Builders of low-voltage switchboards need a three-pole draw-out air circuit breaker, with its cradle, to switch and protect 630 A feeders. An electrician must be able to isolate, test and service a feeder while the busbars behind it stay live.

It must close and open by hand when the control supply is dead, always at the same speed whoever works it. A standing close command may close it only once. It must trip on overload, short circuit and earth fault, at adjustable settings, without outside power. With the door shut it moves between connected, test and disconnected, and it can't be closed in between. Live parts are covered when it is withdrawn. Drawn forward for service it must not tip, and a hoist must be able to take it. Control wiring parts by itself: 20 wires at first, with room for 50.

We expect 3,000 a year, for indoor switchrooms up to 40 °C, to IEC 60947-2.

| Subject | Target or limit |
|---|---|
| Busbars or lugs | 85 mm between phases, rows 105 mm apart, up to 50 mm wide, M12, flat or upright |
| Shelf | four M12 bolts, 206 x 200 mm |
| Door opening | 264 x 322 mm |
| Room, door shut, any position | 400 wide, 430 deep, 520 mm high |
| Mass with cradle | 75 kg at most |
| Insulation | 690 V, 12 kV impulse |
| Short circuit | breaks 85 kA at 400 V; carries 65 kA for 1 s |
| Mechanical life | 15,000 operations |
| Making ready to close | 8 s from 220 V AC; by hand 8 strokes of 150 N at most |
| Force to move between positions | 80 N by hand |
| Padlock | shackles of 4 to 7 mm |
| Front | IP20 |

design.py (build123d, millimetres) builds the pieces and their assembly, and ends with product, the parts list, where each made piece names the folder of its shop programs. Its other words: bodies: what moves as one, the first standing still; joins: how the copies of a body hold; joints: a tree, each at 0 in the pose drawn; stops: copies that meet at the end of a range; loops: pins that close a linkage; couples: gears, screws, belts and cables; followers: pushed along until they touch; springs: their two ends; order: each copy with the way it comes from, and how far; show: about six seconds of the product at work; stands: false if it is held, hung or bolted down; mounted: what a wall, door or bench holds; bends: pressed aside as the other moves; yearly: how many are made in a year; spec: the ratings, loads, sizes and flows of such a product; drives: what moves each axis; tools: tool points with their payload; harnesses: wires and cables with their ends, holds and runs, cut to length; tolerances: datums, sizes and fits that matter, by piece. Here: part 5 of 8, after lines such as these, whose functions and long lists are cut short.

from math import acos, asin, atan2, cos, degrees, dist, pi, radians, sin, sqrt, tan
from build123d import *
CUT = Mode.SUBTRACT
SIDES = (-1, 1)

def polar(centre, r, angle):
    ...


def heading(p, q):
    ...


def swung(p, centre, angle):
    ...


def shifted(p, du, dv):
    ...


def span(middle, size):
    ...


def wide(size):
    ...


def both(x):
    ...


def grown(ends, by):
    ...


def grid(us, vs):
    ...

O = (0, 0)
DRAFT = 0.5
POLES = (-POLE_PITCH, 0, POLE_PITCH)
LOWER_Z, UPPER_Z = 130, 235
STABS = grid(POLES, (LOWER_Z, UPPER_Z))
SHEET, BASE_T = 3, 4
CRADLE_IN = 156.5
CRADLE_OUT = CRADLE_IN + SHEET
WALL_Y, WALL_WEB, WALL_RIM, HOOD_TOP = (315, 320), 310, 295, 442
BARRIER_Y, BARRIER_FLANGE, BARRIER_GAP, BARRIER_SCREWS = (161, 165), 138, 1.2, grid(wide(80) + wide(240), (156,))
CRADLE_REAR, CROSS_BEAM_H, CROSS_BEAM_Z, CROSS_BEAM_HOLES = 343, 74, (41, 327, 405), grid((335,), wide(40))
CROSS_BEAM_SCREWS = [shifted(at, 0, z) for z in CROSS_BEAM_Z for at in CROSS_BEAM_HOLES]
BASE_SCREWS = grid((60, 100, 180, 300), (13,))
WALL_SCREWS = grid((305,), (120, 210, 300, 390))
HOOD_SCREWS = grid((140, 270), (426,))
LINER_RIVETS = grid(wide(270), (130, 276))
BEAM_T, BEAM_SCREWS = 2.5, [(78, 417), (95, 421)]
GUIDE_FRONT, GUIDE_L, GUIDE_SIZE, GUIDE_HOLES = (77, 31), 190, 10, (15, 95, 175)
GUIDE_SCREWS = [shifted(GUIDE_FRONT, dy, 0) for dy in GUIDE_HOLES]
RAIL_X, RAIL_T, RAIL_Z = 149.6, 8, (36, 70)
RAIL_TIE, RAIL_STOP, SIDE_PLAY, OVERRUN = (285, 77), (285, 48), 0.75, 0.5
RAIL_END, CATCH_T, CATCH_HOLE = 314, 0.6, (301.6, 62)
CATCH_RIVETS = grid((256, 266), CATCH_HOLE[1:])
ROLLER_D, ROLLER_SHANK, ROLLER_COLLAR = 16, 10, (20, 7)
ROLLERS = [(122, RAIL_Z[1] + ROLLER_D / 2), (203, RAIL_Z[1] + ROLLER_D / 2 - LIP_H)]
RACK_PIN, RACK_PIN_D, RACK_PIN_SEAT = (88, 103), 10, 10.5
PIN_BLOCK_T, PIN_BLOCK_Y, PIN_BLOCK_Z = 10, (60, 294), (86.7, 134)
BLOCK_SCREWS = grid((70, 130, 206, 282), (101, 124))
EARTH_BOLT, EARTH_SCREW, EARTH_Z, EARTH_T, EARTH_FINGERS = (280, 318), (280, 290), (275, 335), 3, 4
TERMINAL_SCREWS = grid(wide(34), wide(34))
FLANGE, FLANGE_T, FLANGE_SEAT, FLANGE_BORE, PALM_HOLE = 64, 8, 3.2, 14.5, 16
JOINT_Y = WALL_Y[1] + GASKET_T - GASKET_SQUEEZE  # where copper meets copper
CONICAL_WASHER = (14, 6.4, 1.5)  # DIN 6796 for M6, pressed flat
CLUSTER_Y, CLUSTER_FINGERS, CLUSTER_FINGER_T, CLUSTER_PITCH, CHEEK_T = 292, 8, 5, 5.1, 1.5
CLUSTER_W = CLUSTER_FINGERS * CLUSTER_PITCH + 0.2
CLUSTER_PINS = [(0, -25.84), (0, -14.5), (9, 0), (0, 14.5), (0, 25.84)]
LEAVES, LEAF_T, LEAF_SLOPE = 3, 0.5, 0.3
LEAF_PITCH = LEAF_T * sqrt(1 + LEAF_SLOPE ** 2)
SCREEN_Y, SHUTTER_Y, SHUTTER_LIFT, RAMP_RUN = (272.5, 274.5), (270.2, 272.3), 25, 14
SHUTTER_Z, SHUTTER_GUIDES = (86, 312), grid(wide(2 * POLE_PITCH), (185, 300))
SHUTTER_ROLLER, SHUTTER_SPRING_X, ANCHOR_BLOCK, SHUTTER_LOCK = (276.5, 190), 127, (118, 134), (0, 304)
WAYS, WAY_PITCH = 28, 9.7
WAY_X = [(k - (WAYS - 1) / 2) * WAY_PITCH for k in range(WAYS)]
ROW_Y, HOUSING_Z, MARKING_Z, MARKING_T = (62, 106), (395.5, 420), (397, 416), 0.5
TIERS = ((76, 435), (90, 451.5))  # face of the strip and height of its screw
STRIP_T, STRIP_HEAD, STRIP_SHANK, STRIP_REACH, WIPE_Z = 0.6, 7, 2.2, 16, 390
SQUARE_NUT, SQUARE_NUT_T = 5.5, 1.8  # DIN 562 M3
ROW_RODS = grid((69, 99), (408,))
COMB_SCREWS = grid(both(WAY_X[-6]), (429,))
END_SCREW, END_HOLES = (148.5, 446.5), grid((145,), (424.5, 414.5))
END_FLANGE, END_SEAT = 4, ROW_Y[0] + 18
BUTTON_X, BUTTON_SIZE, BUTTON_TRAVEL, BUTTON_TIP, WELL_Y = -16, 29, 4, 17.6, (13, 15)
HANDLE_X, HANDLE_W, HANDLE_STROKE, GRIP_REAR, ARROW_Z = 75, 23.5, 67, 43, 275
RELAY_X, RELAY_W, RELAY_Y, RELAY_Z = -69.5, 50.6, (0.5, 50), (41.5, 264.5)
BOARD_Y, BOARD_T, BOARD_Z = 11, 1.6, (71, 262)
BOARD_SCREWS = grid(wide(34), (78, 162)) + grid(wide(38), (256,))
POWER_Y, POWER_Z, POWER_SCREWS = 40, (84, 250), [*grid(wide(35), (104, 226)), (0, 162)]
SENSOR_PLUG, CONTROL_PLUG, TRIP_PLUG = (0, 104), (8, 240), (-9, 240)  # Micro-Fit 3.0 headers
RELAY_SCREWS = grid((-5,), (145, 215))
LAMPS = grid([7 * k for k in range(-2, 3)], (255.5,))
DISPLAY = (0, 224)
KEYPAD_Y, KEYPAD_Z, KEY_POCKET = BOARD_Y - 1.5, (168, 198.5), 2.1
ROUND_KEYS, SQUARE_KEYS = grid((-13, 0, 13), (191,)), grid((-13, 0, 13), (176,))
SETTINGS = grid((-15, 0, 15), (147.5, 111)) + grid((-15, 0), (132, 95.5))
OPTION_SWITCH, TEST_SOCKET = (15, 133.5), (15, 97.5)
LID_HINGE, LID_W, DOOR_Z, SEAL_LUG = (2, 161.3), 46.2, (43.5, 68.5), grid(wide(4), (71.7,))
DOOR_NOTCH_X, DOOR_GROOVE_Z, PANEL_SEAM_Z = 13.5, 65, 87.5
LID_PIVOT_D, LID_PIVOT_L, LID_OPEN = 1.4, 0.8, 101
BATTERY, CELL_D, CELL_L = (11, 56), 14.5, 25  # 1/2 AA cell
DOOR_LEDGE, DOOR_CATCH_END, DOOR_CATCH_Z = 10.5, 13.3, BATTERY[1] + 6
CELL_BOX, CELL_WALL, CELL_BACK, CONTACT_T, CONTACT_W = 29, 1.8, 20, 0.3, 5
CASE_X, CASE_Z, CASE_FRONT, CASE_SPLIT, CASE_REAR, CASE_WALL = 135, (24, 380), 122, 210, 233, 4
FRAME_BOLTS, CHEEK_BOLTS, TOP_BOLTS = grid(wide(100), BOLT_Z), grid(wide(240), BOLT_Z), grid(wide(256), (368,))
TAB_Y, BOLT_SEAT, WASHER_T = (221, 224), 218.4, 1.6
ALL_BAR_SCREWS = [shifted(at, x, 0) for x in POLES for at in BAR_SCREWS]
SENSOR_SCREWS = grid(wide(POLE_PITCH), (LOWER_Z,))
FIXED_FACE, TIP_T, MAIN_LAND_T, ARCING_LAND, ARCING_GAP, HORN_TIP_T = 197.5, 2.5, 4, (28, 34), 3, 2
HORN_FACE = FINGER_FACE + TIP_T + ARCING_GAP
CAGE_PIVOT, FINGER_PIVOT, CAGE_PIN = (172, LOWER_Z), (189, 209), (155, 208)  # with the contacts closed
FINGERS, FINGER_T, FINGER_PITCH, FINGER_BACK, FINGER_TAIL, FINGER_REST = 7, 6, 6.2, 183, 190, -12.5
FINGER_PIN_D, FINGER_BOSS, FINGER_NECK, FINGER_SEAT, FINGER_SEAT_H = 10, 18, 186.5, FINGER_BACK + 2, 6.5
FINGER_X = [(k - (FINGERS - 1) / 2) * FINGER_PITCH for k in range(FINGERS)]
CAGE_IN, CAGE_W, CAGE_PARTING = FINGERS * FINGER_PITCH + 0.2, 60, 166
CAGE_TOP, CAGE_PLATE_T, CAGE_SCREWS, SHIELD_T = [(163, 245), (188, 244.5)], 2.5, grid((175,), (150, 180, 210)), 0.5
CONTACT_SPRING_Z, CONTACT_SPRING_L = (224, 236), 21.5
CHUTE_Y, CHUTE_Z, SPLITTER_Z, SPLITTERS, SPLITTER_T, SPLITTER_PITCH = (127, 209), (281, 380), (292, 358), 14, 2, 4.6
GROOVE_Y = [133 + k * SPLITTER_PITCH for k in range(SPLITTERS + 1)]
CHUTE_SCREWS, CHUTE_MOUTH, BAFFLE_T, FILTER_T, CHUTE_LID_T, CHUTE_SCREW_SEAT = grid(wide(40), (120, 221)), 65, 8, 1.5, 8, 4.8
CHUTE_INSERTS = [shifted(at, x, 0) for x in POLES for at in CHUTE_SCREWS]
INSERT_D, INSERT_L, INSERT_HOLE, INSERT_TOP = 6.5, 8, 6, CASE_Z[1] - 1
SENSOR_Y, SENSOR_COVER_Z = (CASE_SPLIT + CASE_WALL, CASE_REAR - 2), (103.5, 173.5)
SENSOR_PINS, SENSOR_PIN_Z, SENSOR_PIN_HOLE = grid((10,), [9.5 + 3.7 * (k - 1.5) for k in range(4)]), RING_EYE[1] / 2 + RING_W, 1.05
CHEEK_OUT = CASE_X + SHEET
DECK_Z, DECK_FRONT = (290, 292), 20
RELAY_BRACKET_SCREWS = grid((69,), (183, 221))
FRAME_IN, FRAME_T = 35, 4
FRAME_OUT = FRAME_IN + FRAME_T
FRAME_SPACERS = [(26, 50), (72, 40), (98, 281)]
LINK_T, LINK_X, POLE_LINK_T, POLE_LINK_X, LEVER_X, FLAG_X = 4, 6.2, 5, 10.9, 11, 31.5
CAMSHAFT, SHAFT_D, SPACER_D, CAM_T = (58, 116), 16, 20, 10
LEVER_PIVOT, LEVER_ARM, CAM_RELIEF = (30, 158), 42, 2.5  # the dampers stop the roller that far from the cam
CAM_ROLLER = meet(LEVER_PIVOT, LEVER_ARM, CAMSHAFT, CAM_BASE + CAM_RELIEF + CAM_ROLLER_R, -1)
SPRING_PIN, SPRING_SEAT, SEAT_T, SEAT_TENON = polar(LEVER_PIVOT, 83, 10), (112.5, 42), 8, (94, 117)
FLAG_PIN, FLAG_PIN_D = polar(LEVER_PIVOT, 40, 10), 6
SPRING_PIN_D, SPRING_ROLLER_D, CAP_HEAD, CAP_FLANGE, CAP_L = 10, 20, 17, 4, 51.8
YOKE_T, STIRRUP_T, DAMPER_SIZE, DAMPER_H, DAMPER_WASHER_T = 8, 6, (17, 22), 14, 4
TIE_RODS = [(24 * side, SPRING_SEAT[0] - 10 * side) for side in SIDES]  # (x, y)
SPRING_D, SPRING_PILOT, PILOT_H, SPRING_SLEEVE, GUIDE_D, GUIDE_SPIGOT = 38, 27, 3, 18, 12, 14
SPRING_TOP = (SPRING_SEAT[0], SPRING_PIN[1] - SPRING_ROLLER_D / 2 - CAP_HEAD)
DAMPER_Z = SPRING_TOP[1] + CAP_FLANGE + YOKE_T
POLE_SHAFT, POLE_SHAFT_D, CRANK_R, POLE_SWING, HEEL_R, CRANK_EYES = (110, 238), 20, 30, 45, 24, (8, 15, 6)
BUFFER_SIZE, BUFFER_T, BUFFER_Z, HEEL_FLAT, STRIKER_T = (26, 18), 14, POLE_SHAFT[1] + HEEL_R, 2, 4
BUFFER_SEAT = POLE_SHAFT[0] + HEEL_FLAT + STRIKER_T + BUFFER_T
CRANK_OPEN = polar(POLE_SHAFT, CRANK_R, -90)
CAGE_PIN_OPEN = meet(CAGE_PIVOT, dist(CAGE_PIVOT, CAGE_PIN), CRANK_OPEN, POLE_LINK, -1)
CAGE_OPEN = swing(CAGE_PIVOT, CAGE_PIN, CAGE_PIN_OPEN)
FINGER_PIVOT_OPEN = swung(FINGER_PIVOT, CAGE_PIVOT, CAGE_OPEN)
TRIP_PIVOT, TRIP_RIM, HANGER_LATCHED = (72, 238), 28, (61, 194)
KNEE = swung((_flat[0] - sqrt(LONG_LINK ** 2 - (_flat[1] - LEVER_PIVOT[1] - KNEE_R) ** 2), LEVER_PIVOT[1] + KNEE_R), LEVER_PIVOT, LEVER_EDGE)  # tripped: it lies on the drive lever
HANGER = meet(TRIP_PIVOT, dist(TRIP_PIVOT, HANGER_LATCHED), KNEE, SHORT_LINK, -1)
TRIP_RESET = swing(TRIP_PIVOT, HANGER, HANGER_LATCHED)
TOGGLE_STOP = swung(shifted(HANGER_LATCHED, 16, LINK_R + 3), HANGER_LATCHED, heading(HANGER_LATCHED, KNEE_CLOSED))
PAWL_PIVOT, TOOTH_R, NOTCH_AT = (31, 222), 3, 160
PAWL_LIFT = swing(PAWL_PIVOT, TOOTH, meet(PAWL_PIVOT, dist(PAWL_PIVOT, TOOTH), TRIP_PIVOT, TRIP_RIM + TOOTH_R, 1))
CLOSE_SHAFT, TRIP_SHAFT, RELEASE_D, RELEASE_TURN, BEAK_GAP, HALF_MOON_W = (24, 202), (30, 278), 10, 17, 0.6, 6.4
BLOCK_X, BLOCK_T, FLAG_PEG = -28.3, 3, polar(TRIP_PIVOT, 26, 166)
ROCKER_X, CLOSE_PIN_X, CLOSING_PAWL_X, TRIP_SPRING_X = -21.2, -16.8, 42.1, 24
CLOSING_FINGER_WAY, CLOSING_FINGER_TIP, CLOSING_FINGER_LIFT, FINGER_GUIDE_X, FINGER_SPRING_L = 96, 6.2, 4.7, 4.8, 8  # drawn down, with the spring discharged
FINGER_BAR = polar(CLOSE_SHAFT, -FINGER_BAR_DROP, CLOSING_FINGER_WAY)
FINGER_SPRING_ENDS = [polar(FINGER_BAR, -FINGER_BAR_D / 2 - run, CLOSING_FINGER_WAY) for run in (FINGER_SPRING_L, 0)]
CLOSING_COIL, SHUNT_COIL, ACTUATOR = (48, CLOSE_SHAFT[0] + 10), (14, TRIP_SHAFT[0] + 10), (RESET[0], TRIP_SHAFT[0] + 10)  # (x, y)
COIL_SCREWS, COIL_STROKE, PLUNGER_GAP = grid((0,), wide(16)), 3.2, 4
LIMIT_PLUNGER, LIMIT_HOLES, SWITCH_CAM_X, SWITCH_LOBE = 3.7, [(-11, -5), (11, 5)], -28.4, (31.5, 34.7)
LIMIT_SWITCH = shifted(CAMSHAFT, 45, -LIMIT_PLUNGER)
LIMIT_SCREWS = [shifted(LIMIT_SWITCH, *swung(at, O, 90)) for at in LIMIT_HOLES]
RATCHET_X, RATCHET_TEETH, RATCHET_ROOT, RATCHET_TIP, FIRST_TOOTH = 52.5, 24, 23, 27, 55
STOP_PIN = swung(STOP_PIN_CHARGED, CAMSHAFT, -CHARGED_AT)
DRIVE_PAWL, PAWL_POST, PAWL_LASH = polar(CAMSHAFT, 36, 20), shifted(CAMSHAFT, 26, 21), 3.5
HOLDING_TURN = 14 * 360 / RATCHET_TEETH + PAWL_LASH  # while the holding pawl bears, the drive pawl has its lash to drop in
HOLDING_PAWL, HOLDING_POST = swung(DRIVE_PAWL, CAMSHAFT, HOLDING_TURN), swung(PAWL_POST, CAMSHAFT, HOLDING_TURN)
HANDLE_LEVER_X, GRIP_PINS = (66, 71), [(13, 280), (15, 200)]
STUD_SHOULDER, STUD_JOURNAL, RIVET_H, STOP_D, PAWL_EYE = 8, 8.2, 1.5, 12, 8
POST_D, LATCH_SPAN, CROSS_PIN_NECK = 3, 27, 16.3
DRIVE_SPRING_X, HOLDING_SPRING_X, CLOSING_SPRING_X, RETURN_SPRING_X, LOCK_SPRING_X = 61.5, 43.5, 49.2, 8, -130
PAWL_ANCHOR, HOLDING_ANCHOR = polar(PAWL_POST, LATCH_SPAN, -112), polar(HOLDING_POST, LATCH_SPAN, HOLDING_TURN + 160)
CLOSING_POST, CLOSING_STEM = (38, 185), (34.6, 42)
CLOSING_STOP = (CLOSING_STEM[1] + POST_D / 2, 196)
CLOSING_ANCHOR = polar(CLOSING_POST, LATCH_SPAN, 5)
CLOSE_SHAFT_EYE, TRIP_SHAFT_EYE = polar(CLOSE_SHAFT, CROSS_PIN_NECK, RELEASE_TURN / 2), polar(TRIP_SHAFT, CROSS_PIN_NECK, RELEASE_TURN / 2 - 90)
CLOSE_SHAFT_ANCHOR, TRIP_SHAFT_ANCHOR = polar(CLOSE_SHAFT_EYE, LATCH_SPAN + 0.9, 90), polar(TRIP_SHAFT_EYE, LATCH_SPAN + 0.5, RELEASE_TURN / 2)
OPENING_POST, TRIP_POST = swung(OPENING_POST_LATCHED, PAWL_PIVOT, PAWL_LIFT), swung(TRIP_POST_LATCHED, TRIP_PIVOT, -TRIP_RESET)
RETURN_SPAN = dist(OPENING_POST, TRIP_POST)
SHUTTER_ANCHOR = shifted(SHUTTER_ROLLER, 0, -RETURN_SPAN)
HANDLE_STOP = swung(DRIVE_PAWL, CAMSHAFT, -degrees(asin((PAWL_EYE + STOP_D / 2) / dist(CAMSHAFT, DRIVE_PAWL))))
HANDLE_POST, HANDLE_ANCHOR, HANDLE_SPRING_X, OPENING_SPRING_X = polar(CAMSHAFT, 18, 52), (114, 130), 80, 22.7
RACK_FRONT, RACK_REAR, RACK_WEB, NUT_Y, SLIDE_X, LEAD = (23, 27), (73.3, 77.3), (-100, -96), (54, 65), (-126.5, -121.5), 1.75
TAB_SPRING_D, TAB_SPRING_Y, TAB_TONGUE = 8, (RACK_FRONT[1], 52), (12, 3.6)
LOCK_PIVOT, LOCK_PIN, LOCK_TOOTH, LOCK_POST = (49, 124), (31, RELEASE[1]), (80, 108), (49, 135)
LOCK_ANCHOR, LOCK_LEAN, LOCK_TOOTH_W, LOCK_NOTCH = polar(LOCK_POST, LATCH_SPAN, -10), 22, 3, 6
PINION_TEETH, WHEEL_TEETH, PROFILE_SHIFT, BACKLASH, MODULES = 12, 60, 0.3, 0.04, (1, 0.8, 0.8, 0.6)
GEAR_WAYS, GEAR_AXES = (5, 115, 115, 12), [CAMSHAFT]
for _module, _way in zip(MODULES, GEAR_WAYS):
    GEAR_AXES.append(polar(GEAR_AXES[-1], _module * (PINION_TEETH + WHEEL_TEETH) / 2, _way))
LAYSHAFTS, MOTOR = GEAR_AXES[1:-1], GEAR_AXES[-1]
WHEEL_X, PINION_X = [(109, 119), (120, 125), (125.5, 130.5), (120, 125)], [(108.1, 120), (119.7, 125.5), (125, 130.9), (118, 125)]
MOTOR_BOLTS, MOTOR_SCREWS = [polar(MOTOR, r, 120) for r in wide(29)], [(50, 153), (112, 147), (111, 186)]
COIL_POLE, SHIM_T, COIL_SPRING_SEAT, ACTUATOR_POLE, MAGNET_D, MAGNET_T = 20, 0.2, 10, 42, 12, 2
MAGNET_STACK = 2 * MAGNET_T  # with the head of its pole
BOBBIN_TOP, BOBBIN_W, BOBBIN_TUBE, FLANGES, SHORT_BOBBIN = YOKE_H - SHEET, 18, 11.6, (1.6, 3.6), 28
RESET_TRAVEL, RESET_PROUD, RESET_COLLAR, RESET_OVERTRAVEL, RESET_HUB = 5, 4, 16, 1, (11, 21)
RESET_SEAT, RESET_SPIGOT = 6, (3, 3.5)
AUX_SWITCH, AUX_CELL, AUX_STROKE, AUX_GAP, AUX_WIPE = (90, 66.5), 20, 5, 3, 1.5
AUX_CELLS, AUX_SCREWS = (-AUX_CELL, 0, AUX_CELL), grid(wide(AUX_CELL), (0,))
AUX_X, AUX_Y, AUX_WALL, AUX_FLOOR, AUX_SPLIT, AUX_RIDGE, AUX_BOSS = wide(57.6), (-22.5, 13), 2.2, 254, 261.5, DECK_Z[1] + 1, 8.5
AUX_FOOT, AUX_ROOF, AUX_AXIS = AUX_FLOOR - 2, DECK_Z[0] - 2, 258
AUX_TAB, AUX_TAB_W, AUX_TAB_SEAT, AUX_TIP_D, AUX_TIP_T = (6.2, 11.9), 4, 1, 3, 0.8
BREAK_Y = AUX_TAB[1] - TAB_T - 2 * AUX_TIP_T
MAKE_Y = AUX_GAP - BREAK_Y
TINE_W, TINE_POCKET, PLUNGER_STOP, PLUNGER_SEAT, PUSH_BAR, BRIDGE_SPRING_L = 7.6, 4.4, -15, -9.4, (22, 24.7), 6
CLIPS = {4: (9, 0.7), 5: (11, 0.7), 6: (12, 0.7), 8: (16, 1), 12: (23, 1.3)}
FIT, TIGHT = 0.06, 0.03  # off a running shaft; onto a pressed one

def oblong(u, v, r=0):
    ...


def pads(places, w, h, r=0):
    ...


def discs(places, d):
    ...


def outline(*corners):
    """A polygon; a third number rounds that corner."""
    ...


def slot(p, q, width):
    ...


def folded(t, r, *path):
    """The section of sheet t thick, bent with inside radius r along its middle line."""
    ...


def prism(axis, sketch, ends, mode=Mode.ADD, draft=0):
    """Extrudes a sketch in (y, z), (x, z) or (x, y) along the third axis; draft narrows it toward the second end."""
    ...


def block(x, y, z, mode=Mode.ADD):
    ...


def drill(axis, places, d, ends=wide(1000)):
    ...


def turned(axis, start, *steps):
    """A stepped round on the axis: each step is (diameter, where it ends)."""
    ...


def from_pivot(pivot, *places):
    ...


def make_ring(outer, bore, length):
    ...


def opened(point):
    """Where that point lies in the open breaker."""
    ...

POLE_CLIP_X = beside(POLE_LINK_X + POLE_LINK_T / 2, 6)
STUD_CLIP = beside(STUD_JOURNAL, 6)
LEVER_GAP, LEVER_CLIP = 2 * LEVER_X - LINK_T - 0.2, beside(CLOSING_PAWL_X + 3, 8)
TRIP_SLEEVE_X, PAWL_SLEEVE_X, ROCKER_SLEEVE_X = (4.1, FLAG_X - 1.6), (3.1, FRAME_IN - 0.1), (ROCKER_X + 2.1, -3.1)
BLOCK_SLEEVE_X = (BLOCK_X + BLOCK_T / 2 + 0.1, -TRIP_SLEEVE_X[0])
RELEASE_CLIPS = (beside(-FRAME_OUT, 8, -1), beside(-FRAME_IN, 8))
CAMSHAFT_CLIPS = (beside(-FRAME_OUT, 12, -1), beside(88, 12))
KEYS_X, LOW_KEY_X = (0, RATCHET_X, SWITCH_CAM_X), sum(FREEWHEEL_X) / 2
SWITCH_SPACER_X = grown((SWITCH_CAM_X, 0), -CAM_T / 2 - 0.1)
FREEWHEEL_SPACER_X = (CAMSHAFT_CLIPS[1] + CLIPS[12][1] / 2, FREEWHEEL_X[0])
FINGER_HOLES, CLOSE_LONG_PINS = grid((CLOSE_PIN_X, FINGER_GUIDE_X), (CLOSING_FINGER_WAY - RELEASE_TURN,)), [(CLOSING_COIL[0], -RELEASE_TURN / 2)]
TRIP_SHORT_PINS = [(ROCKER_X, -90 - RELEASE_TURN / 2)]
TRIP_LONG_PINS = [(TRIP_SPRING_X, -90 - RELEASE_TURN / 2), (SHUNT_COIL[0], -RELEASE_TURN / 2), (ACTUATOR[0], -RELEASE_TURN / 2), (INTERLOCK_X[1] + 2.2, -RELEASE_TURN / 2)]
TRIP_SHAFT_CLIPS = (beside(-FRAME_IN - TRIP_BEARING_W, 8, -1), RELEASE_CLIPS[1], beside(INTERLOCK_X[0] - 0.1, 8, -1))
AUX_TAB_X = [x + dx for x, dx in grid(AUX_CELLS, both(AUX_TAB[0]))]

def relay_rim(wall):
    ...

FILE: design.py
def make_relay_case(drilled=True):
    front, rear = RELAY_Y[0], RELAY_Y[1] - 2
    lid_top = LID_HINGE[1] + 1.7
    with BuildPart() as p:
        prism("y", relay_rim(0), (rear, front), draft=DRAFT)
        prism("y", relay_rim(2), (rear, 5.5), CUT, DRAFT)
        block(wide(RELAY_W - 4.6), (3, 5.5), (lid_top + 2, RELAY_Z[1] - 2.3), CUT)
        block(wide(LID_W + 0.4), (front, 3.5), (DOOR_Z[0] - 0.3, lid_top), CUT)
        prism("y", oblong(wide(45), (lid_top + 1, 262), 1), (front, front + 0.3), CUT)  # seat of the legend
        prism("y", pads([(0, PANEL_SEAM_Z)], LID_W - 1, 0.8), (3.5, 3.8), CUT)  # seam under the settings
        prism("y", pads([DISPLAY], 36, 46.5, 2), (front, 3), CUT, 20)
        prism("y", discs(BOARD_SCREWS[:-2], 5.8), (5.5, BOARD_Y), draft=DRAFT)
        prism("y", discs(BOARD_SCREWS[-2:], 5.8), (3, BOARD_Y), draft=DRAFT)
        prism("y", oblong(wide(43.6), KEYPAD_Z), (3, KEYPAD_Y), draft=DRAFT)  # holds the keypad down
        prism("y", oblong(wide(40.6), grown(KEYPAD_Z, -1.5)), (KEYPAD_Y, 3), CUT, DRAFT)
        face = (0, 5.5)
        prism("y", pads(LAMPS, 2.4, 2.4) + discs(ROUND_KEYS, 9.8) + pads(SQUARE_KEYS, 10.4, 10.4, 1) + discs(SETTINGS, 7), face, CUT)
        prism("y", pads([OPTION_SWITCH], 10.8, 8.6) + pads([TEST_SOCKET], 8.2, 16.2, 1.5), face, CUT)
        # The cell's box; its contacts come through the floor and grip the end walls
        box = [(0, BATTERY[1])]
        prism("y", pads(box, CELL_BOX + 2 * CELL_WALL, CELL_D + 4.3, 1), (CELL_BACK, 5.5), draft=-DRAFT)
        prism("y", pads(box, CELL_BOX, CELL_D + 0.3), (BATTERY[0] + CELL_D / 2 + 0.05, 0), CUT, -DRAFT)
        prism("y", pads(grid(wide(CELL_BOX - 2.6), BATTERY[1:]), 2.6, CONTACT_W + 0.2), (BATTERY[0], CELL_BACK), CUT)
        prism("y", pads(grid(both(18.5), (DOOR_CATCH_Z,)), 3, 8.4), face, CUT)
        prism("y", pads(grid(both(22), (DOOR_CATCH_Z,)), 4, 1.4), (5.5, DOOR_LEDGE), draft=DRAFT)  # the door's catches hook behind these ribs
        prism("y", slot(*SEAL_LUG, 2.2), (3.5, front), draft=1)
        prism("y", pads([(0, lid_top)], 12, 4, 1) + pads(grid(both(17), (lid_top,)), 4, 1.6), (front, front + 1.2), CUT)
        ticks = [Pos(*at) * Rot(0, 0, 45 * k) * oblong((4.2, 5.4), wide(0.5)) for at in SETTINGS for k in range(-1, 6)]
        prism("y", Sketch([f for tick in ticks for f in tick.faces()]), (3.5, 3.8), CUT)
        drill("y", BOARD_SCREWS, 2.3, (4.5, BOARD_Y))
        if drilled:
            drill("x", [LID_HINGE], LID_PIVOT_D + 0.2)
    return p.part


def make_relay_back():
    """It carries the power board; its hollow posts clamp the relay board under the case's screws."""
    rear, seat = RELAY_Y[1], BOARD_Y + BOARD_T
    inner = rear - 2
    with BuildPart() as p:
        prism("y", relay_rim(0), (inner, rear))
        prism("y", (relay_rim(2.2) - relay_rim(3.6)) & oblong(wide(RELAY_W), (RELAY_Z[0], BOARD_Z[0])), (inner, inner - 3), draft=1)
        prism("y", discs(BOARD_SCREWS, 9), (inner, seat), draft=DRAFT)
        prism("y", discs(RELAY_SCREWS, 8), (inner, rear - 13), draft=1)
        prism("y", discs(POWER_SCREWS, 6.4), (inner, POWER_Y), draft=1)
        prism("y", discs(BOARD_SCREWS, 6.5), (rear, seat + 2), CUT, DRAFT)
        for plug, columns in ((SENSOR_PLUG, 6), (CONTROL_PLUG, 3), (TRIP_PLUG, 1)):
            prism("y", pads([plug], 3 * columns + 5.5, 16, 1), (rear, inner), CUT, 1)
        drill("y", BOARD_SCREWS, 3.2)
        prism("y", discs(RELAY_SCREWS, 2.9), (rear, rear - 12), CUT, DRAFT)
        prism("y", discs(POWER_SCREWS, 2.4), (POWER_Y, inner + 0.5), CUT, DRAFT)
    return p.part


def make_relay_board():
    with BuildPart() as p:
        prism("z", oblong(wide(RELAY_W - 4.6), BOARD_Z, 1), (0, BOARD_T))
        drill("z", BOARD_SCREWS, 3.2)
    return p.part


def make_power_board():
    notches = pads(grid(both(22), (BOARD_SCREWS[1][1],)), 20, 10, 2)
    with BuildPart() as p:
        prism("z", oblong(wide(44), POWER_Z, 1) - notches, (0, BOARD_T))
        drill("z", POWER_SCREWS, 3.2)
        drill("z", RELAY_SCREWS, 9.5)
    return p.part


def make_display():
    with BuildPart() as p:
        block(wide(40), (3, BOARD_Y), wide(50))
    return p.part


def make_keypad():
    with BuildPart() as p:
        prism("y", oblong(wide(44), KEYPAD_Z, 1), (KEYPAD_Y, BOARD_Y))
        prism("y", discs(ROUND_KEYS, 9.4) + pads(SQUARE_KEYS, 10, 10, 1), (KEYPAD_Y, 0), draft=DRAFT)
        fillet(p.edges().group_by(Axis.Y)[0], 0.6)
        drill("y", ROUND_KEYS + SQUARE_KEYS, 11.5, (BOARD_Y - 0.8, BOARD_Y))
        drill("y", ROUND_KEYS + SQUARE_KEYS, 6.4, (BOARD_Y - KEY_POCKET, BOARD_Y))
    return p.part


def make_light_guide():
    with BuildPart() as p:
        block(wide(31), (3, 5), span(LAMPS[0][1], 4))
        prism("y", pads(LAMPS, 2.4 + TIGHT, 2.4 + TIGHT), (0.8, 3))
        prism("y", pads(LAMPS, 2.4, 2.4), (5, BOARD_Y - 2), draft=1)
    return p.part


def make_setting_switch():
    with BuildPart() as p:
        block(wide(10), (6, BOARD_Y), wide(10))
        drill("y", [O], 4.1, (6, 9))
    return p.part


def make_setting_rotor():
    with BuildPart() as p:
        turned("y", 3, (6.5, 6), (4, 9))
        block(wide(1), (3, 4.2), wide(5), CUT)
    return p.part


def make_option_switch():
    with BuildPart() as p:
        block(wide(10.4), (4, BOARD_Y), wide(8.2))
        prism("y", pads(grid((-3, 0, 3), (1.2,)), 1.6, 2.6), (4, 5), CUT)
    return p.part


def make_test_socket():
    with BuildPart() as p:
        prism("y", pads([O], 7.8, 15.8, 1.4), (4, BOARD_Y))
        prism("y", pads([O], 5, 12.5, 0.5), (4, 9), CUT)
    return p.part


def make_dial_lid():
    """It is bowed a little to spring its pivots into the case."""
    y, z = LID_HINGE
    foot = DOOR_Z[1] + 0.5 - z
    with BuildPart() as p:
        prism("x", discs([O], 2.8) + oblong((-1.4, 0.1), (foot, 0)), wide(LID_W))
        prism("x", discs([O], LID_PIVOT_D), wide(LID_W + 2 * LID_PIVOT_L))
        chamfer([p.edges().sort_by(Axis.X)[k] for k in (0, -1)], 0.2)
        block(wide(LID_W), (0, 3.5 - y), (foot, foot + 5.5))
        prism("y", Pos(0, -z) * slot(*SEAL_LUG, 2.8), wide(4), CUT)
        prism("y", pads(grid(wide(LID_W), (SEAL_LUG[0][1] - z,)), 5, 2, 0.6), wide(4), CUT)  # notches for a fingernail
    return p.part


def make_battery_door():
    """Its two catches are ramped both ways, so a fingernail pulls it off."""
    low = DOOR_Z[0]
    catch = ((18.8, 3.5), (19.9, 3.5), (19.9, DOOR_LEDGE - 0.1), (20.4, DOOR_LEDGE + 0.4), (20.4, DOOR_CATCH_END - 2), (19.6, DOOR_CATCH_END), (18.9, DOOR_CATCH_END))
    with BuildPart() as p:
        prism("y", oblong(wide(LID_W), DOOR_Z, 0.8) - pads(grid(both(DOOR_NOTCH_X), (low,)), 6, 2), (1, 3.5))
        prism("y", pads(grid(both(DOOR_NOTCH_X), (DOOR_GROOVE_Z,)), 6.5, 1, 0.4), (1, 1.5), CUT)
        for side in SIDES:
            prism("z", outline(*[(side * x, y) for x, y in catch]), span(DOOR_CATCH_Z, 8))
    return p.part


def make_battery():
    with BuildPart() as p:
        turned("x", -CELL_L / 2, (CELL_D, CELL_L / 2 - 1), (4.5, CELL_L / 2))
    return p.part


CONTACT_BACK = CELL_BACK + 3 * CONTACT_T


def make_battery_contact():
    """A clip on the box's end wall, whose bowed leg presses on the cell."""
    t, y = CONTACT_T, BATTERY[0]
    inner, outer, back = (CELL_BOX - t + 0.2) / 2, (CELL_BOX + t) / 2 + CELL_WALL, CONTACT_BACK - t / 2
    with BuildPart() as p:
        prism("z", folded(t, 2 * t, (outer, CELL_BACK - 6), (outer, back), (inner, back), (inner, y + 6.5), ((CELL_L + t) / 2 - 0.25, y), (inner - 0.5, y - 4.5)), wide(CONTACT_W))
    return p.part


def make_relay_bracket():
    x, y = -FRAME_OUT - 1, RELAY_Y[1] + 1
    with BuildPart() as p:
        prism("z", folded(2, 2, (x, 76), (x, y), (-90, y)), (135, 230))
        drill("x", RELAY_BRACKET_SCREWS, 4.5)
        drill("y", [shifted(at, RELAY_X, 0) for at in RELAY_SCREWS], 4)
    return p.part


# ---------------------------------------------------------------- Coil springs
def coil(wire, outer, fitted):
    return make_ring(outer, outer - 2 * wire, fitted)


def make_shutter_spring():
    return coil(0.5, 5, RETURN_SPAN - POST_D)


def make_trip_lever_spring():
    """With 7 N left it draws the opening pawl back over the trip shaft's flat."""
    return coil(0.8, 6, RETURN_SPAN - POST_D)


def make_closing_pawl_spring():
    return coil(0.7, 5.6, LATCH_SPAN - POST_D)


def make_contact_spring():
    return coil(1, 5.8, CONTACT_SPRING_L)


def make_handle_spring():
    """Wound with 10 N of initial tension: its 17 N hold three times the handle's weight."""
    return coil(1.4, 12, dist(HANDLE_ANCHOR, HANDLE_POST) - 3 - POST_D / 2)


def make_closing_spring():
    """With the inner spring: 300 N discharged, 960 N charged, 23 J, of which the contact and opening springs take 14."""
    return coil(4.5, 36.4, SPRING_TOP[1] - SPRING_SEAT[1])


def make_inner_closing_spring():
    """Wound the other way, so that the coils cannot mesh."""
    return coil(3.2, SPRING_PILOT - 1, SPRING_TOP[1] - SPRING_SEAT[1] - 2 * PILOT_H)


def make_opening_spring():
    """Wound with 50 N of initial tension: 60 N open, 200 N closed."""
    return coil(2.25, 13.5, dist(LEVER_PIVOT, CRANK_OPEN) - 10)


def make_latch_spring():
    return coil(0.5, 5, LATCH_SPAN - POST_D)


def make_finger_spring():
    """0.9 N with the finger up, 2 N with it down."""
    return coil(0.4, 5.6, FINGER_SPRING_L)


def make_reset_spring():
    return coil(0.5, 7.5, DECK_FRONT - RESET_SEAT)


def make_coil_spring():
    return coil(0.5, 5.6, COIL_POLE + COIL_STROKE - COIL_SPRING_SEAT)


def make_actuator_spring():
    return coil(1.3, 14, SHORT_BOBBIN - RESET_COLLAR)


def make_bridge_spring():
    return coil(0.3, AUX_TAB_W, BRIDGE_SPRING_L)


def make_plunger_spring():
    return coil(0.4, AUX_TAB_W, PLUNGER_SEAT - AUX_Y[0])


def make_tab_spring():
    """Wider than the padlock tab's slot, it stands on the racking bracket. It holds the tab home on its standoff with 4 N, and pulls it back with 9."""
    return coil(0.7, TAB_SPRING_D, TAB_SPRING_Y[1] - TAB_SPRING_Y[0])


def make_release_spring():
    return coil(0.7, 10, RACK_FRONT[0] - 2)


def make_button_spring():
    return coil(0.7, 10, WELL_Y[0] - 3.5)


# ---------------------------------------------------------------- Where each copy stands
def on(x, at, angle=0):
    return Pos(x, *at) * Rot(angle, 0, 0)


def across(x, places, way=1):
    """Round parts whose own z runs along x."""
    return [Pos(x, *at) * Rot(0, 90 * way, 0) for at in places]


def flanks(x, places):
    return across(-x, places, -1) + across(x, places)


def behind_flanks(x, places):
    """Nuts inside both flanks, with a flat down."""
    return [at * Rot(0, 0, 30) for at in across(-x, places) + across(x, places, -1)]


def deep(y, places, way=1):
    """Round parts whose own z runs along y."""
    return [Pos(x, y, z) * Rot(-90 * way, 0, 0) for x, z in places]


def in_front(places, x=0):
    return [Pos(x + u, 0, z) for u, z in places]


def hung(x, p, q, start=POST_D / 2):
    """A spring from the pin at p toward q."""
    return on(x, polar(p, start, heading(p, q)), heading(p, q) - 90)


def clips(size, at, xs, comes_from):
    return [Plane((x - CLIPS[size][1] / 2, *at), (0, *polar(O, -1, comes_from)), (1, 0, 0)).location for x in xs]


def stem_clip(size, at, y, opening):
    return Plane((at[0], y - CLIPS[size][1] / 2, at[1]), opening, (0, 1, 0)).location


def cross_pins(shaft, pins, start):
    return [on(x, polar(shaft, start, angle + RELEASE_TURN), angle + RELEASE_TURN - 90) for x, angle in pins]


def on_fingers(points, turn=0):
    return [on(x + dx, opened(at), CAGE_OPEN + FINGER_REST + turn) for x, dx in grid(POLES, FINGER_X) for at in points]


HERE, EACH_POLE, IN_RELAY = [Location()], [Pos(x, 0, 0) for x in POLES], [Pos(RELAY_X, 0, 0)]
CLUSTERS = [Pos(x, CLUSTER_Y, z) for x, z in STABS]
FLANGE_SEATS = deep(JOINT_Y + FLANGE_SEAT, [shifted(s, *d) for s in STABS for d in TERMINAL_SCREWS])
SOLENOIDS = [Pos(*at, DECK_Z[1]) for at in (CLOSING_COIL, SHUNT_COIL, ACTUATOR)]
SPOOLS = [*SOLENOIDS[:2], SOLENOIDS[2] * Pos(0, 0, -MAGNET_STACK)]
SENSORS = [Pos(x, SENSOR_Y[0], LOWER_Z) for x in POLES]
IN_SWITCH = Pos(*AUX_SWITCH, 0)
BRIDGES = [IN_SWITCH * Pos(x, y, AUX_AXIS) * Rot(0, 0, turn) for y, turn in ((BREAK_Y, 0), (MAKE_Y, 180)) for x in AUX_CELLS]
SWITCH_TABS = [IN_SWITCH * Pos(x, side * AUX_TAB[1], AUX_AXIS) * Rot(0, 0, turn) for side, turn in ((1, 180), (-1, 0)) for x in AUX_TAB_X]
WHEELS = [on(sum(x) / 2, at, way + 180 / WHEEL_TEETH) for x, at, way in zip(WHEEL_X, GEAR_AXES, GEAR_WAYS)]
PINIONS = [on(0, at, way + 180) for at, way in zip(GEAR_AXES[1:], GEAR_WAYS)]
UNDER_DECK = [at * Pos(*screw, DECK_Z[0] - DECK_Z[1]) * Rot(180, 0, 0) for at in SOLENOIDS for screw in COIL_SCREWS]
CONTROL_SCREWS = [at for k, (y, z) in enumerate(TIERS) for at in deep(y, [(x + k * WAY_PITCH / 2, z) for x in WAY_X[:WAYS - k]], -1)]
CAGE_FLANK = CAGE_W / 2 - (FINGER_PIVOT[0] - CAGE_PARTING) * tan(radians(DRAFT))
CAGE_PLATES = [(on(x + side * (CAGE_FLANK + CAGE_PLATE_T / 2), FINGER_PIVOT_OPEN, CAGE_OPEN) * Rot(0, 0, side * DRAFT), side) for x, side in grid(POLES, SIDES)]
JAWS = [cluster * Rot(0, turn, 0) for cluster in CLUSTERS for turn in (0, 180)]
STUD_MIDDLE = STUD_SHOULDER + STUD_JOURNAL / 2
STUDS = flanks(CHEEK_OUT, ROLLERS) + across(HANDLE_LEVER_X[0], [DRIVE_PAWL], -1) + across(FRAME_OUT, [HOLDING_PAWL]) + across(-CASE_X, [LOCK_PIVOT])
STUD_COLLARS = 4 * [ROLLER_COLLAR[1]] + 3 * [STUD_SHOULDER]
LATCH_SPRINGS = [(DRIVE_SPRING_X, "handle", PAWL_ANCHOR, "drive pawl", PAWL_POST), (HOLDING_SPRING_X, "body", HOLDING_ANCHOR, "holding pawl", HOLDING_POST),
                 (CLOSING_COIL[0], "body", CLOSE_SHAFT_ANCHOR, "closing shaft", CLOSE_SHAFT_EYE),
                 (TRIP_SPRING_X, "body", TRIP_SHAFT_ANCHOR, "trip shaft", TRIP_SHAFT_EYE), (LOCK_SPRING_X, "body", LOCK_ANCHOR, "position lock", LOCK_POST)]

CRADLE = {
    "Cradle side": [Pos(x, 0, 0) for x in both(CRADLE_IN + SHEET / 2)],
    "Cradle base": HERE,
    "Base screw": flanks(CRADLE_OUT, BASE_SCREWS),
    "Base nut": behind_flanks(CRADLE_IN - BASE_T, BASE_SCREWS),
    "Arc hood": HERE,
    "Hood liner": [Pos(0, 0, HOOD_TOP - SHEET)],
    "Liner rivet": [Pos(x, y, HOOD_TOP) for x, y in LINER_RIVETS],
    "Arc barrier": HERE,
    "Barrier screw": [Pos(x, y, HOOD_TOP) for x, y in BARRIER_SCREWS],
    "Hood screw": flanks(CRADLE_OUT, HOOD_SCREWS),
    "Hood nut": behind_flanks(CRADLE_IN - SHEET, HOOD_SCREWS),
    "Guide bar": [on(x, GUIDE_FRONT) for x in both(CRADLE_IN - GUIDE_SIZE / 2)],
    "Guide screw": flanks(CRADLE_OUT, GUIDE_SCREWS),
    "Rail": [Pos(x, 0, 0) for x in both(RAIL_X)],
    "Rail tie": [on(0, RAIL_TIE)],
    "Tie screw": flanks(RAIL_X + RAIL_T / 2, [RAIL_TIE]),
    "Rail stop": flanks(RAIL_X + RAIL_T / 2, [RAIL_STOP]),
    "Rail catch": [Pos(s * CRADLE_IN, 0, CATCH_HOLE[1]) * Rot(0, 90 - 90 * s, 0) for s in SIDES],
    "Catch rivet": flanks(CRADLE_OUT, CATCH_RIVETS),
    "Racking pin": flanks(CRADLE_IN, [RACK_PIN]),
    "Pin block": [Pos(x, 0, 0) for x in both(CRADLE_IN - PIN_BLOCK_T / 2)],
    "Block screw": flanks(CRADLE_OUT, BLOCK_SCREWS),
    "Earth spring": HERE,
    "Earth bolt": across(CRADLE_IN - EARTH_T, [EARTH_BOLT], -1),
    "Earth nut": across(CRADLE_OUT, [EARTH_BOLT]),
    "Earth screw": across(CRADLE_IN - EARTH_T, [EARTH_SCREW], -1),
    "Rear wall": HERE,
    "Wall screw": flanks(CRADLE_OUT, WALL_SCREWS),
    "Cross beam": [Pos(0, 0, z) for z in CROSS_BEAM_Z],
    "Cross beam screw": flanks(CRADLE_OUT, CROSS_BEAM_SCREWS),
    "Rear terminal": [Pos(x, JOINT_Y, z) for x, z in STABS],
    "Terminal gasket": [Pos(x, WALL_Y[1], z) for x, z in STABS],
    "Terminal washer": FLANGE_SEATS,
    "Terminal screw": [at * Pos(0, 0, CONICAL_WASHER[2]) for at in FLANGE_SEATS],
    "Cluster stub": CLUSTERS,
    "Cluster finger": [jaw * on((k - (CLUSTER_FINGERS - 1) / 2) * CLUSTER_PITCH, CLUSTER_PINS[3]) for jaw in JAWS for k in range(CLUSTER_FINGERS)],
    "Cluster spring": [jaw * on(0, shifted(CLUSTER_PINS[4], 0, -k * LEAF_PITCH)) for jaw in JAWS for k in range(LEAVES)],
    "Cluster cheek": [c * Pos(x, 0, 0) for c in CLUSTERS for x in wide(CLUSTER_W + CHEEK_T)],
    "Cluster pin": [c * at for c in CLUSTERS for at in across(-22.5, CLUSTER_PINS)],
    "Screen": HERE,
    "Shutter": HERE,
    "Shutter guide": deep(SCREEN_Y[0], SHUTTER_GUIDES, -1),
    "Shutter screw": deep(SHUTTER_Y[0] - 1.7, SHUTTER_GUIDES, -1),
    "Shutter axle": flanks(120.5, [SHUTTER_ROLLER]),
    "Shutter roller": flanks(134.5, [SHUTTER_ROLLER]),
    "Shutter anchor": flanks(ANCHOR_BLOCK[0], [SHUTTER_ANCHOR]),
    "Shutter spring": [hung(x, SHUTTER_ANCHOR, SHUTTER_ROLLER) for x in both(SHUTTER_SPRING_X)],
    "Terminal beam": HERE,
    "Beam washer": flanks(CRADLE_OUT, BEAM_SCREWS),
    "Beam screw": flanks(CRADLE_OUT + 1, BEAM_SCREWS),
    "Beam nut": behind_flanks(CRADLE_IN - BEAM_T, BEAM_SCREWS),
    "Terminal housing": [Pos(x, 0, 0) for x in WAY_X],
    "Marking strip": HERE,
    "Terminal comb": HERE,
    "Lower strip": [Pos(x, TIERS[0][0], 0) for x in WAY_X],
    "Upper strip": [Pos(x + WAY_PITCH / 2, TIERS[1][0], 0) for x in WAY_X[:-1]],
    "Control screw": CONTROL_SCREWS,
    "Control nut": [at * Pos(0, 0, -STRIP_T - SQUARE_NUT_T) for at in CONTROL_SCREWS],
    "Comb screw": deep(ROW_Y[1] + 2.5, COMB_SCREWS),
    "Terminal rod": [on(0, at) for at in ROW_RODS],
    "Left terminal end": HERE,
    "Right terminal end": HERE,
    "End flange screw": deep(ROW_Y[1] - END_FLANGE, grid(both(END_SCREW[0]), END_SCREW[1:]), -1),
    "End block screw": deep(END_SEAT, grid(both(END_HOLES[0][0]), END_HOLES[0][1:]), -1),
}
POLE_UNIT = {
    "Front case": HERE,
    "Rear case": HERE,
    "Case bolt": deep(TAB_Y[0] + WASHER_T, TOP_BOLTS) + deep(BOLT_SEAT + WASHER_T, FRAME_BOLTS) + deep(TAB_Y[1], CHEEK_BOLTS),
    "Case nut": deep(CASE_FRONT - WASHER_T, TOP_BOLTS, -1) + deep(CASE_FRONT - FRAME_T, FRAME_BOLTS, -1) + deep(CASE_FRONT - WASHER_T, CHEEK_BOLTS, -1),
    "Bolt washer": deep(TAB_Y[0], TOP_BOLTS) + deep(BOLT_SEAT, FRAME_BOLTS + ALL_BAR_SCREWS) + deep(CASE_FRONT, TOP_BOLTS + CHEEK_BOLTS, -1),
    "Upper bar": [Pos(x, 0, UPPER_Z) for x in POLES],
    "Lower bar": [Pos(x, 0, LOWER_Z) for x in POLES],
    "Bar screw": deep(BOLT_SEAT + WASHER_T, ALL_BAR_SCREWS),
    "Fixed tip": [Pos(x, FIXED_FACE, UPPER_Z) for x in POLES],
    "Arc horn": EACH_POLE,
    "Horn tip": [Pos(x, HORN_FACE, UPPER_Z) for x in POLES],
    "Contact cage": [on(x, CAGE_PIVOT, CAGE_OPEN) for x in POLES],
    "Cage plate": [at for at, _ in CAGE_PLATES],
    "Cage screw": [at * screw for at, side in CAGE_PLATES for screw in across(side * CAGE_PLATE_T / 2, from_pivot(FINGER_PIVOT, *CAGE_SCREWS), side)],
    "Spring shield": [on(x, swung(CAGE_TOP[0], CAGE_PIVOT, CAGE_OPEN), CAGE_OPEN + heading(*CAGE_TOP)) for x in POLES],
    "Cage pivot": [at for x in POLES for at in across(x - CAGE_W / 2, [CAGE_PIVOT])],
    "Finger pin": [at for x in POLES for at in across(x - CAGE_W / 2 - CAGE_PLATE_T, [FINGER_PIVOT_OPEN])],
    "Contact finger": on_fingers([FINGER_PIVOT]),
    "Moving tip": on_fingers([(FIXED_FACE, UPPER_Z)]),
    "Contact spring": on_fingers(grid((FINGER_SEAT,), CONTACT_SPRING_Z), 90 - FINGER_REST),
    "Sensor case": SENSORS,
    "Sensor core": SENSORS,
    "Supply winding": SENSORS,
    "Sensor former": SENSORS,
    "Measuring winding": SENSORS,
    "Sensor pin": [at * Pos(*pin, SENSOR_PIN_Z) for at in SENSORS for pin in SENSOR_PINS],
    "Sensor potting": SENSORS,
    "Sensor cover": [Pos(0, CASE_REAR, LOWER_Z)],
    "Sensor screw": deep(CASE_REAR - 2.6, SENSOR_SCREWS),
    "Chute housing": EACH_POLE,
    "Splitter": [Pos(x, y, SPLITTER_Z[0]) for x, y in grid(POLES, GROOVE_Y[1:])],
    "Arc runner": [Pos(x, GROOVE_Y[0], SPLITTER_Z[0]) for x in POLES],
    "Chute baffle": [Pos(x, 0, SPLITTER_Z[1]) for x in POLES],
    "Chute filter": [Pos(x, 0, SPLITTER_Z[1] + BAFFLE_T) for x in POLES],

    "Chute lid": [Pos(x, 0, CHUTE_Z[1]) for x in POLES],
    "Chute insert": [Pos(*at, INSERT_TOP) for at in CHUTE_INSERTS],
    "Chute screw": [Pos(*at, CHUTE_Z[1] + CHUTE_SCREW_SEAT) for at in CHUTE_INSERTS],
    "Pole link": [on(x + dx, CRANK_OPEN, heading(CRANK_OPEN, CAGE_PIN_OPEN)) for x, dx in grid(POLES, both(POLE_LINK_X))],
    "Cage pin": [on(x, CAGE_PIN_OPEN) for x in POLES],
    "Cage clip": clips(6, CAGE_PIN_OPEN, [x + dx for x, dx in grid(POLES, both(POLE_CLIP_X))], 180),
    "Outer crank pin": [on(x, CRANK_OPEN) for x in POLES[::2]],
    "Crank pin": [on(0, CRANK_OPEN)],
    "Crank clip": clips(6, CRANK_OPEN, [x + dx for x, dx in grid(POLES, both(POLE_CLIP_X))], 126),
    "Pole shaft": [on(0, POLE_SHAFT)],
    "Pole crank": [on(x + dx, POLE_SHAFT) for x, dx in grid(POLES, both(LINK_X))],
    "Striker": [Pos(x, POLE_SHAFT[0] + HEEL_FLAT, BUFFER_Z) for x in POLES],
    "Buffer": [Pos(x, BUFFER_SEAT, BUFFER_Z) for x in POLES],
}
MECHANISM = {
    "Left frame plate": HERE,
    "Right frame plate": HERE,
    "Frame spacer": [on(0, at) for at in FRAME_SPACERS],
    "Frame screw": flanks(FRAME_OUT, FRAME_SPACERS),
    "Shaft bush": flanks(FRAME_IN, [CAMSHAFT]),
    "Camshaft": [on(0, CAMSHAFT)],
    "Key": [on(x, CAMSHAFT) for x in KEYS_X],
    "Camshaft clip": clips(12, CAMSHAFT, CAMSHAFT_CLIPS, 180),
    "Cam": [on(0, CAMSHAFT)],
    "Cam spacer": [on((FRAME_IN + 3.5) / 2, CAMSHAFT)],
    "Switch cam": [on(SWITCH_CAM_X, CAMSHAFT)],
    "Switch spacer": [on(sum(SWITCH_SPACER_X) / 2, CAMSHAFT)],
    "Ratchet spacer": [on((FRAME_OUT + RATCHET_X - 5) / 2, CAMSHAFT)],
    "Freewheel spacer": [on(sum(FREEWHEEL_SPACER_X) / 2, CAMSHAFT)],
    "Ratchet": [on(RATCHET_X, CAMSHAFT)],
    "Stop pin": across(RATCHET_X + 5, [STOP_PIN], -1),
    "Ratchet pawl": [on(HANDLE_LEVER_X[0] - STUD_MIDDLE, DRIVE_PAWL), on(FRAME_OUT + STUD_MIDDLE, HOLDING_PAWL, HOLDING_TURN)],
    "Stud": STUDS[2:4],
    "Guide stud": STUDS[:2],
    "Drive stud": [STUDS[4]],
    "Holding stud": [STUDS[5]],
    "Lock stud": [STUDS[6]],
    "Stud clip": [c for s, collar in zip(STUDS, STUD_COLLARS) for c in clips(6, (s.position.Y, s.position.Z), [(s * Pos(0, 0, collar + STUD_CLIP)).position.X], 270)],
    "Handle lever": [on(sum(HANDLE_LEVER_X) / 2, CAMSHAFT)],
    "Handle hub": [on(HANDLE_LEVER_X[0], CAMSHAFT)],
    "Handle grip": [on(HANDLE_X, CAMSHAFT)],
    "Grip pin": across(HANDLE_X - 11, GRIP_PINS),
    "Handle stop": across(FRAME_OUT, [HANDLE_STOP]),
    "Handle anchor": across(HANDLE_SPRING_X, [HANDLE_ANCHOR]),
    "Handle post": across(HANDLE_SPRING_X, [HANDLE_POST]),
    "Pawl anchor": across(DRIVE_SPRING_X, [PAWL_ANCHOR], -1),
    "Handle spring": [hung(HANDLE_SPRING_X, HANDLE_POST, HANDLE_ANCHOR)],
    "Drive lever": [on(x, LEVER_PIVOT) for x in both(LEVER_X)],
    "Lever pin": [on(0, LEVER_PIVOT)],
    "Lever clip": clips(8, LEVER_PIVOT, [LEVER_CLIP], 180),
    "Cam roller": [on(0, CAM_ROLLER)],
    "Roller pin": across(-13, [CAM_ROLLER]),
    "Spring pin": across(-13, [SPRING_PIN]),
    "Flag pin": across(LEVER_X - LINK_T / 2, [FLAG_PIN]),
    "Spring roller": [on(x, SPRING_PIN) for x in wide((LEVER_GAP + STIRRUP_T) / 2 + 0.3)],
    "Spring cap": [on(0, SPRING_TOP)],
    "Spring yoke": [on(0, shifted(SPRING_TOP, 0, CAP_FLANGE))],
    "Spring stirrup": HERE,
    "Damper": [Pos(*at, DAMPER_Z) for at in TIE_RODS],
    "Damper washer": [Pos(*at, DAMPER_Z + DAMPER_H) * Rot(0, 0, 90 - 90 * side) for at, side in zip(TIE_RODS, SIDES)],
    "Tie rod": [Pos(*at, DAMPER_Z + DAMPER_H + DAMPER_WASHER_T) for at in TIE_RODS],
    "Tie rod nut": [Pos(*at, SPRING_SEAT[1]) for at in TIE_RODS],
    "Spring guide": [on(0, SPRING_SEAT)],
    "Spring seat": [Pos(0, 0, SPRING_SEAT[1])],
    "Closing spring": [on(0, SPRING_SEAT)],
    "Inner closing spring": [on(0, shifted(SPRING_SEAT, 0, PILOT_H))],
    "Trip lever": [on(0, TRIP_PIVOT, -TRIP_RESET)],
    "Trip lever pin": [on(0, TRIP_PIVOT)],
    "Trip sleeve": [on(sum(TRIP_SLEEVE_X) / 2, TRIP_PIVOT)],
    "Block sleeve": [on(sum(BLOCK_SLEEVE_X) / 2, TRIP_PIVOT)],
    "Toggle stop": across(-8, [swung(TOGGLE_STOP, TRIP_PIVOT, -TRIP_RESET)]),
    "Short link": [on(x, HANGER, heading(HANGER, KNEE)) for x in both(LINK_X)],
    "Long link": [on(0, KNEE, heading(KNEE, CRANK_OPEN))],
    "Hanger pin": across(-8, [HANGER]),
    "Knee pin": [on(0, KNEE)],
    "Knee roller": [on(x, KNEE) for x in both(POLE_LINK_X)],
    "Toggle clip": clips(6, KNEE, both(POLE_CLIP_X), 270),
    "Opening spring": [hung(x, LEVER_PIVOT, CRANK_OPEN, 6) for x in both(OPENING_SPRING_X)],
    "Opening pawl": [on(0, PAWL_PIVOT, PAWL_LIFT)],
    "Pawl pin": [on(0, PAWL_PIVOT)],
    "Pawl sleeve": [on(sum(PAWL_SLEEVE_X) / 2, PAWL_PIVOT)],
    "Rocker sleeve": [on(sum(ROCKER_SLEEVE_X) / 2, PAWL_PIVOT)],
    "Closing pawl": [on(CLOSING_PAWL_X, LEVER_PIVOT)],
    "Closing shaft": [on(0, CLOSE_SHAFT, RELEASE_TURN)],
    "Closing finger": [on(CLOSE_PIN_X, CLOSE_SHAFT, CLOSING_FINGER_WAY - 90)],
    "Finger bar": [on(0, FINGER_BAR, CLOSING_FINGER_WAY - 90)],
    "Finger guide": [on(FINGER_GUIDE_X, CLOSE_SHAFT, CLOSING_FINGER_WAY - 90)],
    "Finger spring": [hung(FINGER_GUIDE_X, *FINGER_SPRING_ENDS, 0)],
    "Closing block": [on(BLOCK_X, TRIP_PIVOT)],
    "Trip shaft": [on(0, TRIP_SHAFT, RELEASE_TURN)],
    "Trip bearing": flanks(FRAME_IN, [TRIP_SHAFT]),
    "Release clip": clips(8, CLOSE_SHAFT, RELEASE_CLIPS, 180) + clips(8, TRIP_SHAFT, TRIP_SHAFT_CLIPS, 90),
    "Short cross pin": cross_pins(TRIP_SHAFT, TRIP_SHORT_PINS, -RELEASE_D / 2),
    "Long cross pin": cross_pins(CLOSE_SHAFT, CLOSE_LONG_PINS, CROSS_PIN_NECK) + cross_pins(TRIP_SHAFT, TRIP_LONG_PINS, CROSS_PIN_NECK),
    "Opening rocker": [on(ROCKER_X, PAWL_PIVOT)],
    "Pawl post": across(DRIVE_SPRING_X, [PAWL_POST]) + across(HOLDING_SPRING_X, [HOLDING_POST], -1) + across(CLOSING_SPRING_X, [CLOSING_POST]) + across(RETURN_SPRING_X, [OPENING_POST, TRIP_POST]),
    "Frame post": across(CLOSING_SPRING_X, [CLOSING_ANCHOR]) + across(CLOSING_COIL[0], [CLOSE_SHAFT_ANCHOR]) + across(TRIP_SPRING_X, [TRIP_SHAFT_ANCHOR], -1),
    "Holding anchor": across(HOLDING_SPRING_X, [HOLDING_ANCHOR]),
    "Pawl stop": across(FRAME_IN, [CLOSING_STOP]),
    "Latch spring": [hung(x, anchor, post) for x, _, anchor, _, post in LATCH_SPRINGS],
    "Trip lever spring": [hung(RETURN_SPRING_X, OPENING_POST, TRIP_POST)],
    "Closing pawl spring": [hung(CLOSING_SPRING_X, CLOSING_ANCHOR, CLOSING_POST)],
    "Contact flag": [on(0, TRIP_PIVOT)],
    "Spring flag": [on(0, TRIP_PIVOT)],
    "Limit switch": [on(-FRAME_IN, LIMIT_SWITCH, 90)],
    "Limit plunger": [on(-FRAME_IN, LIMIT_SWITCH, 90)],
    "Limit screw": across(10 - FRAME_IN, LIMIT_SCREWS),
    "Motor case": [on(0, MOTOR)],
    "Motor output": [on(0, MOTOR)],
    "Motor screw": across(CHEEK_OUT, MOTOR_SCREWS),
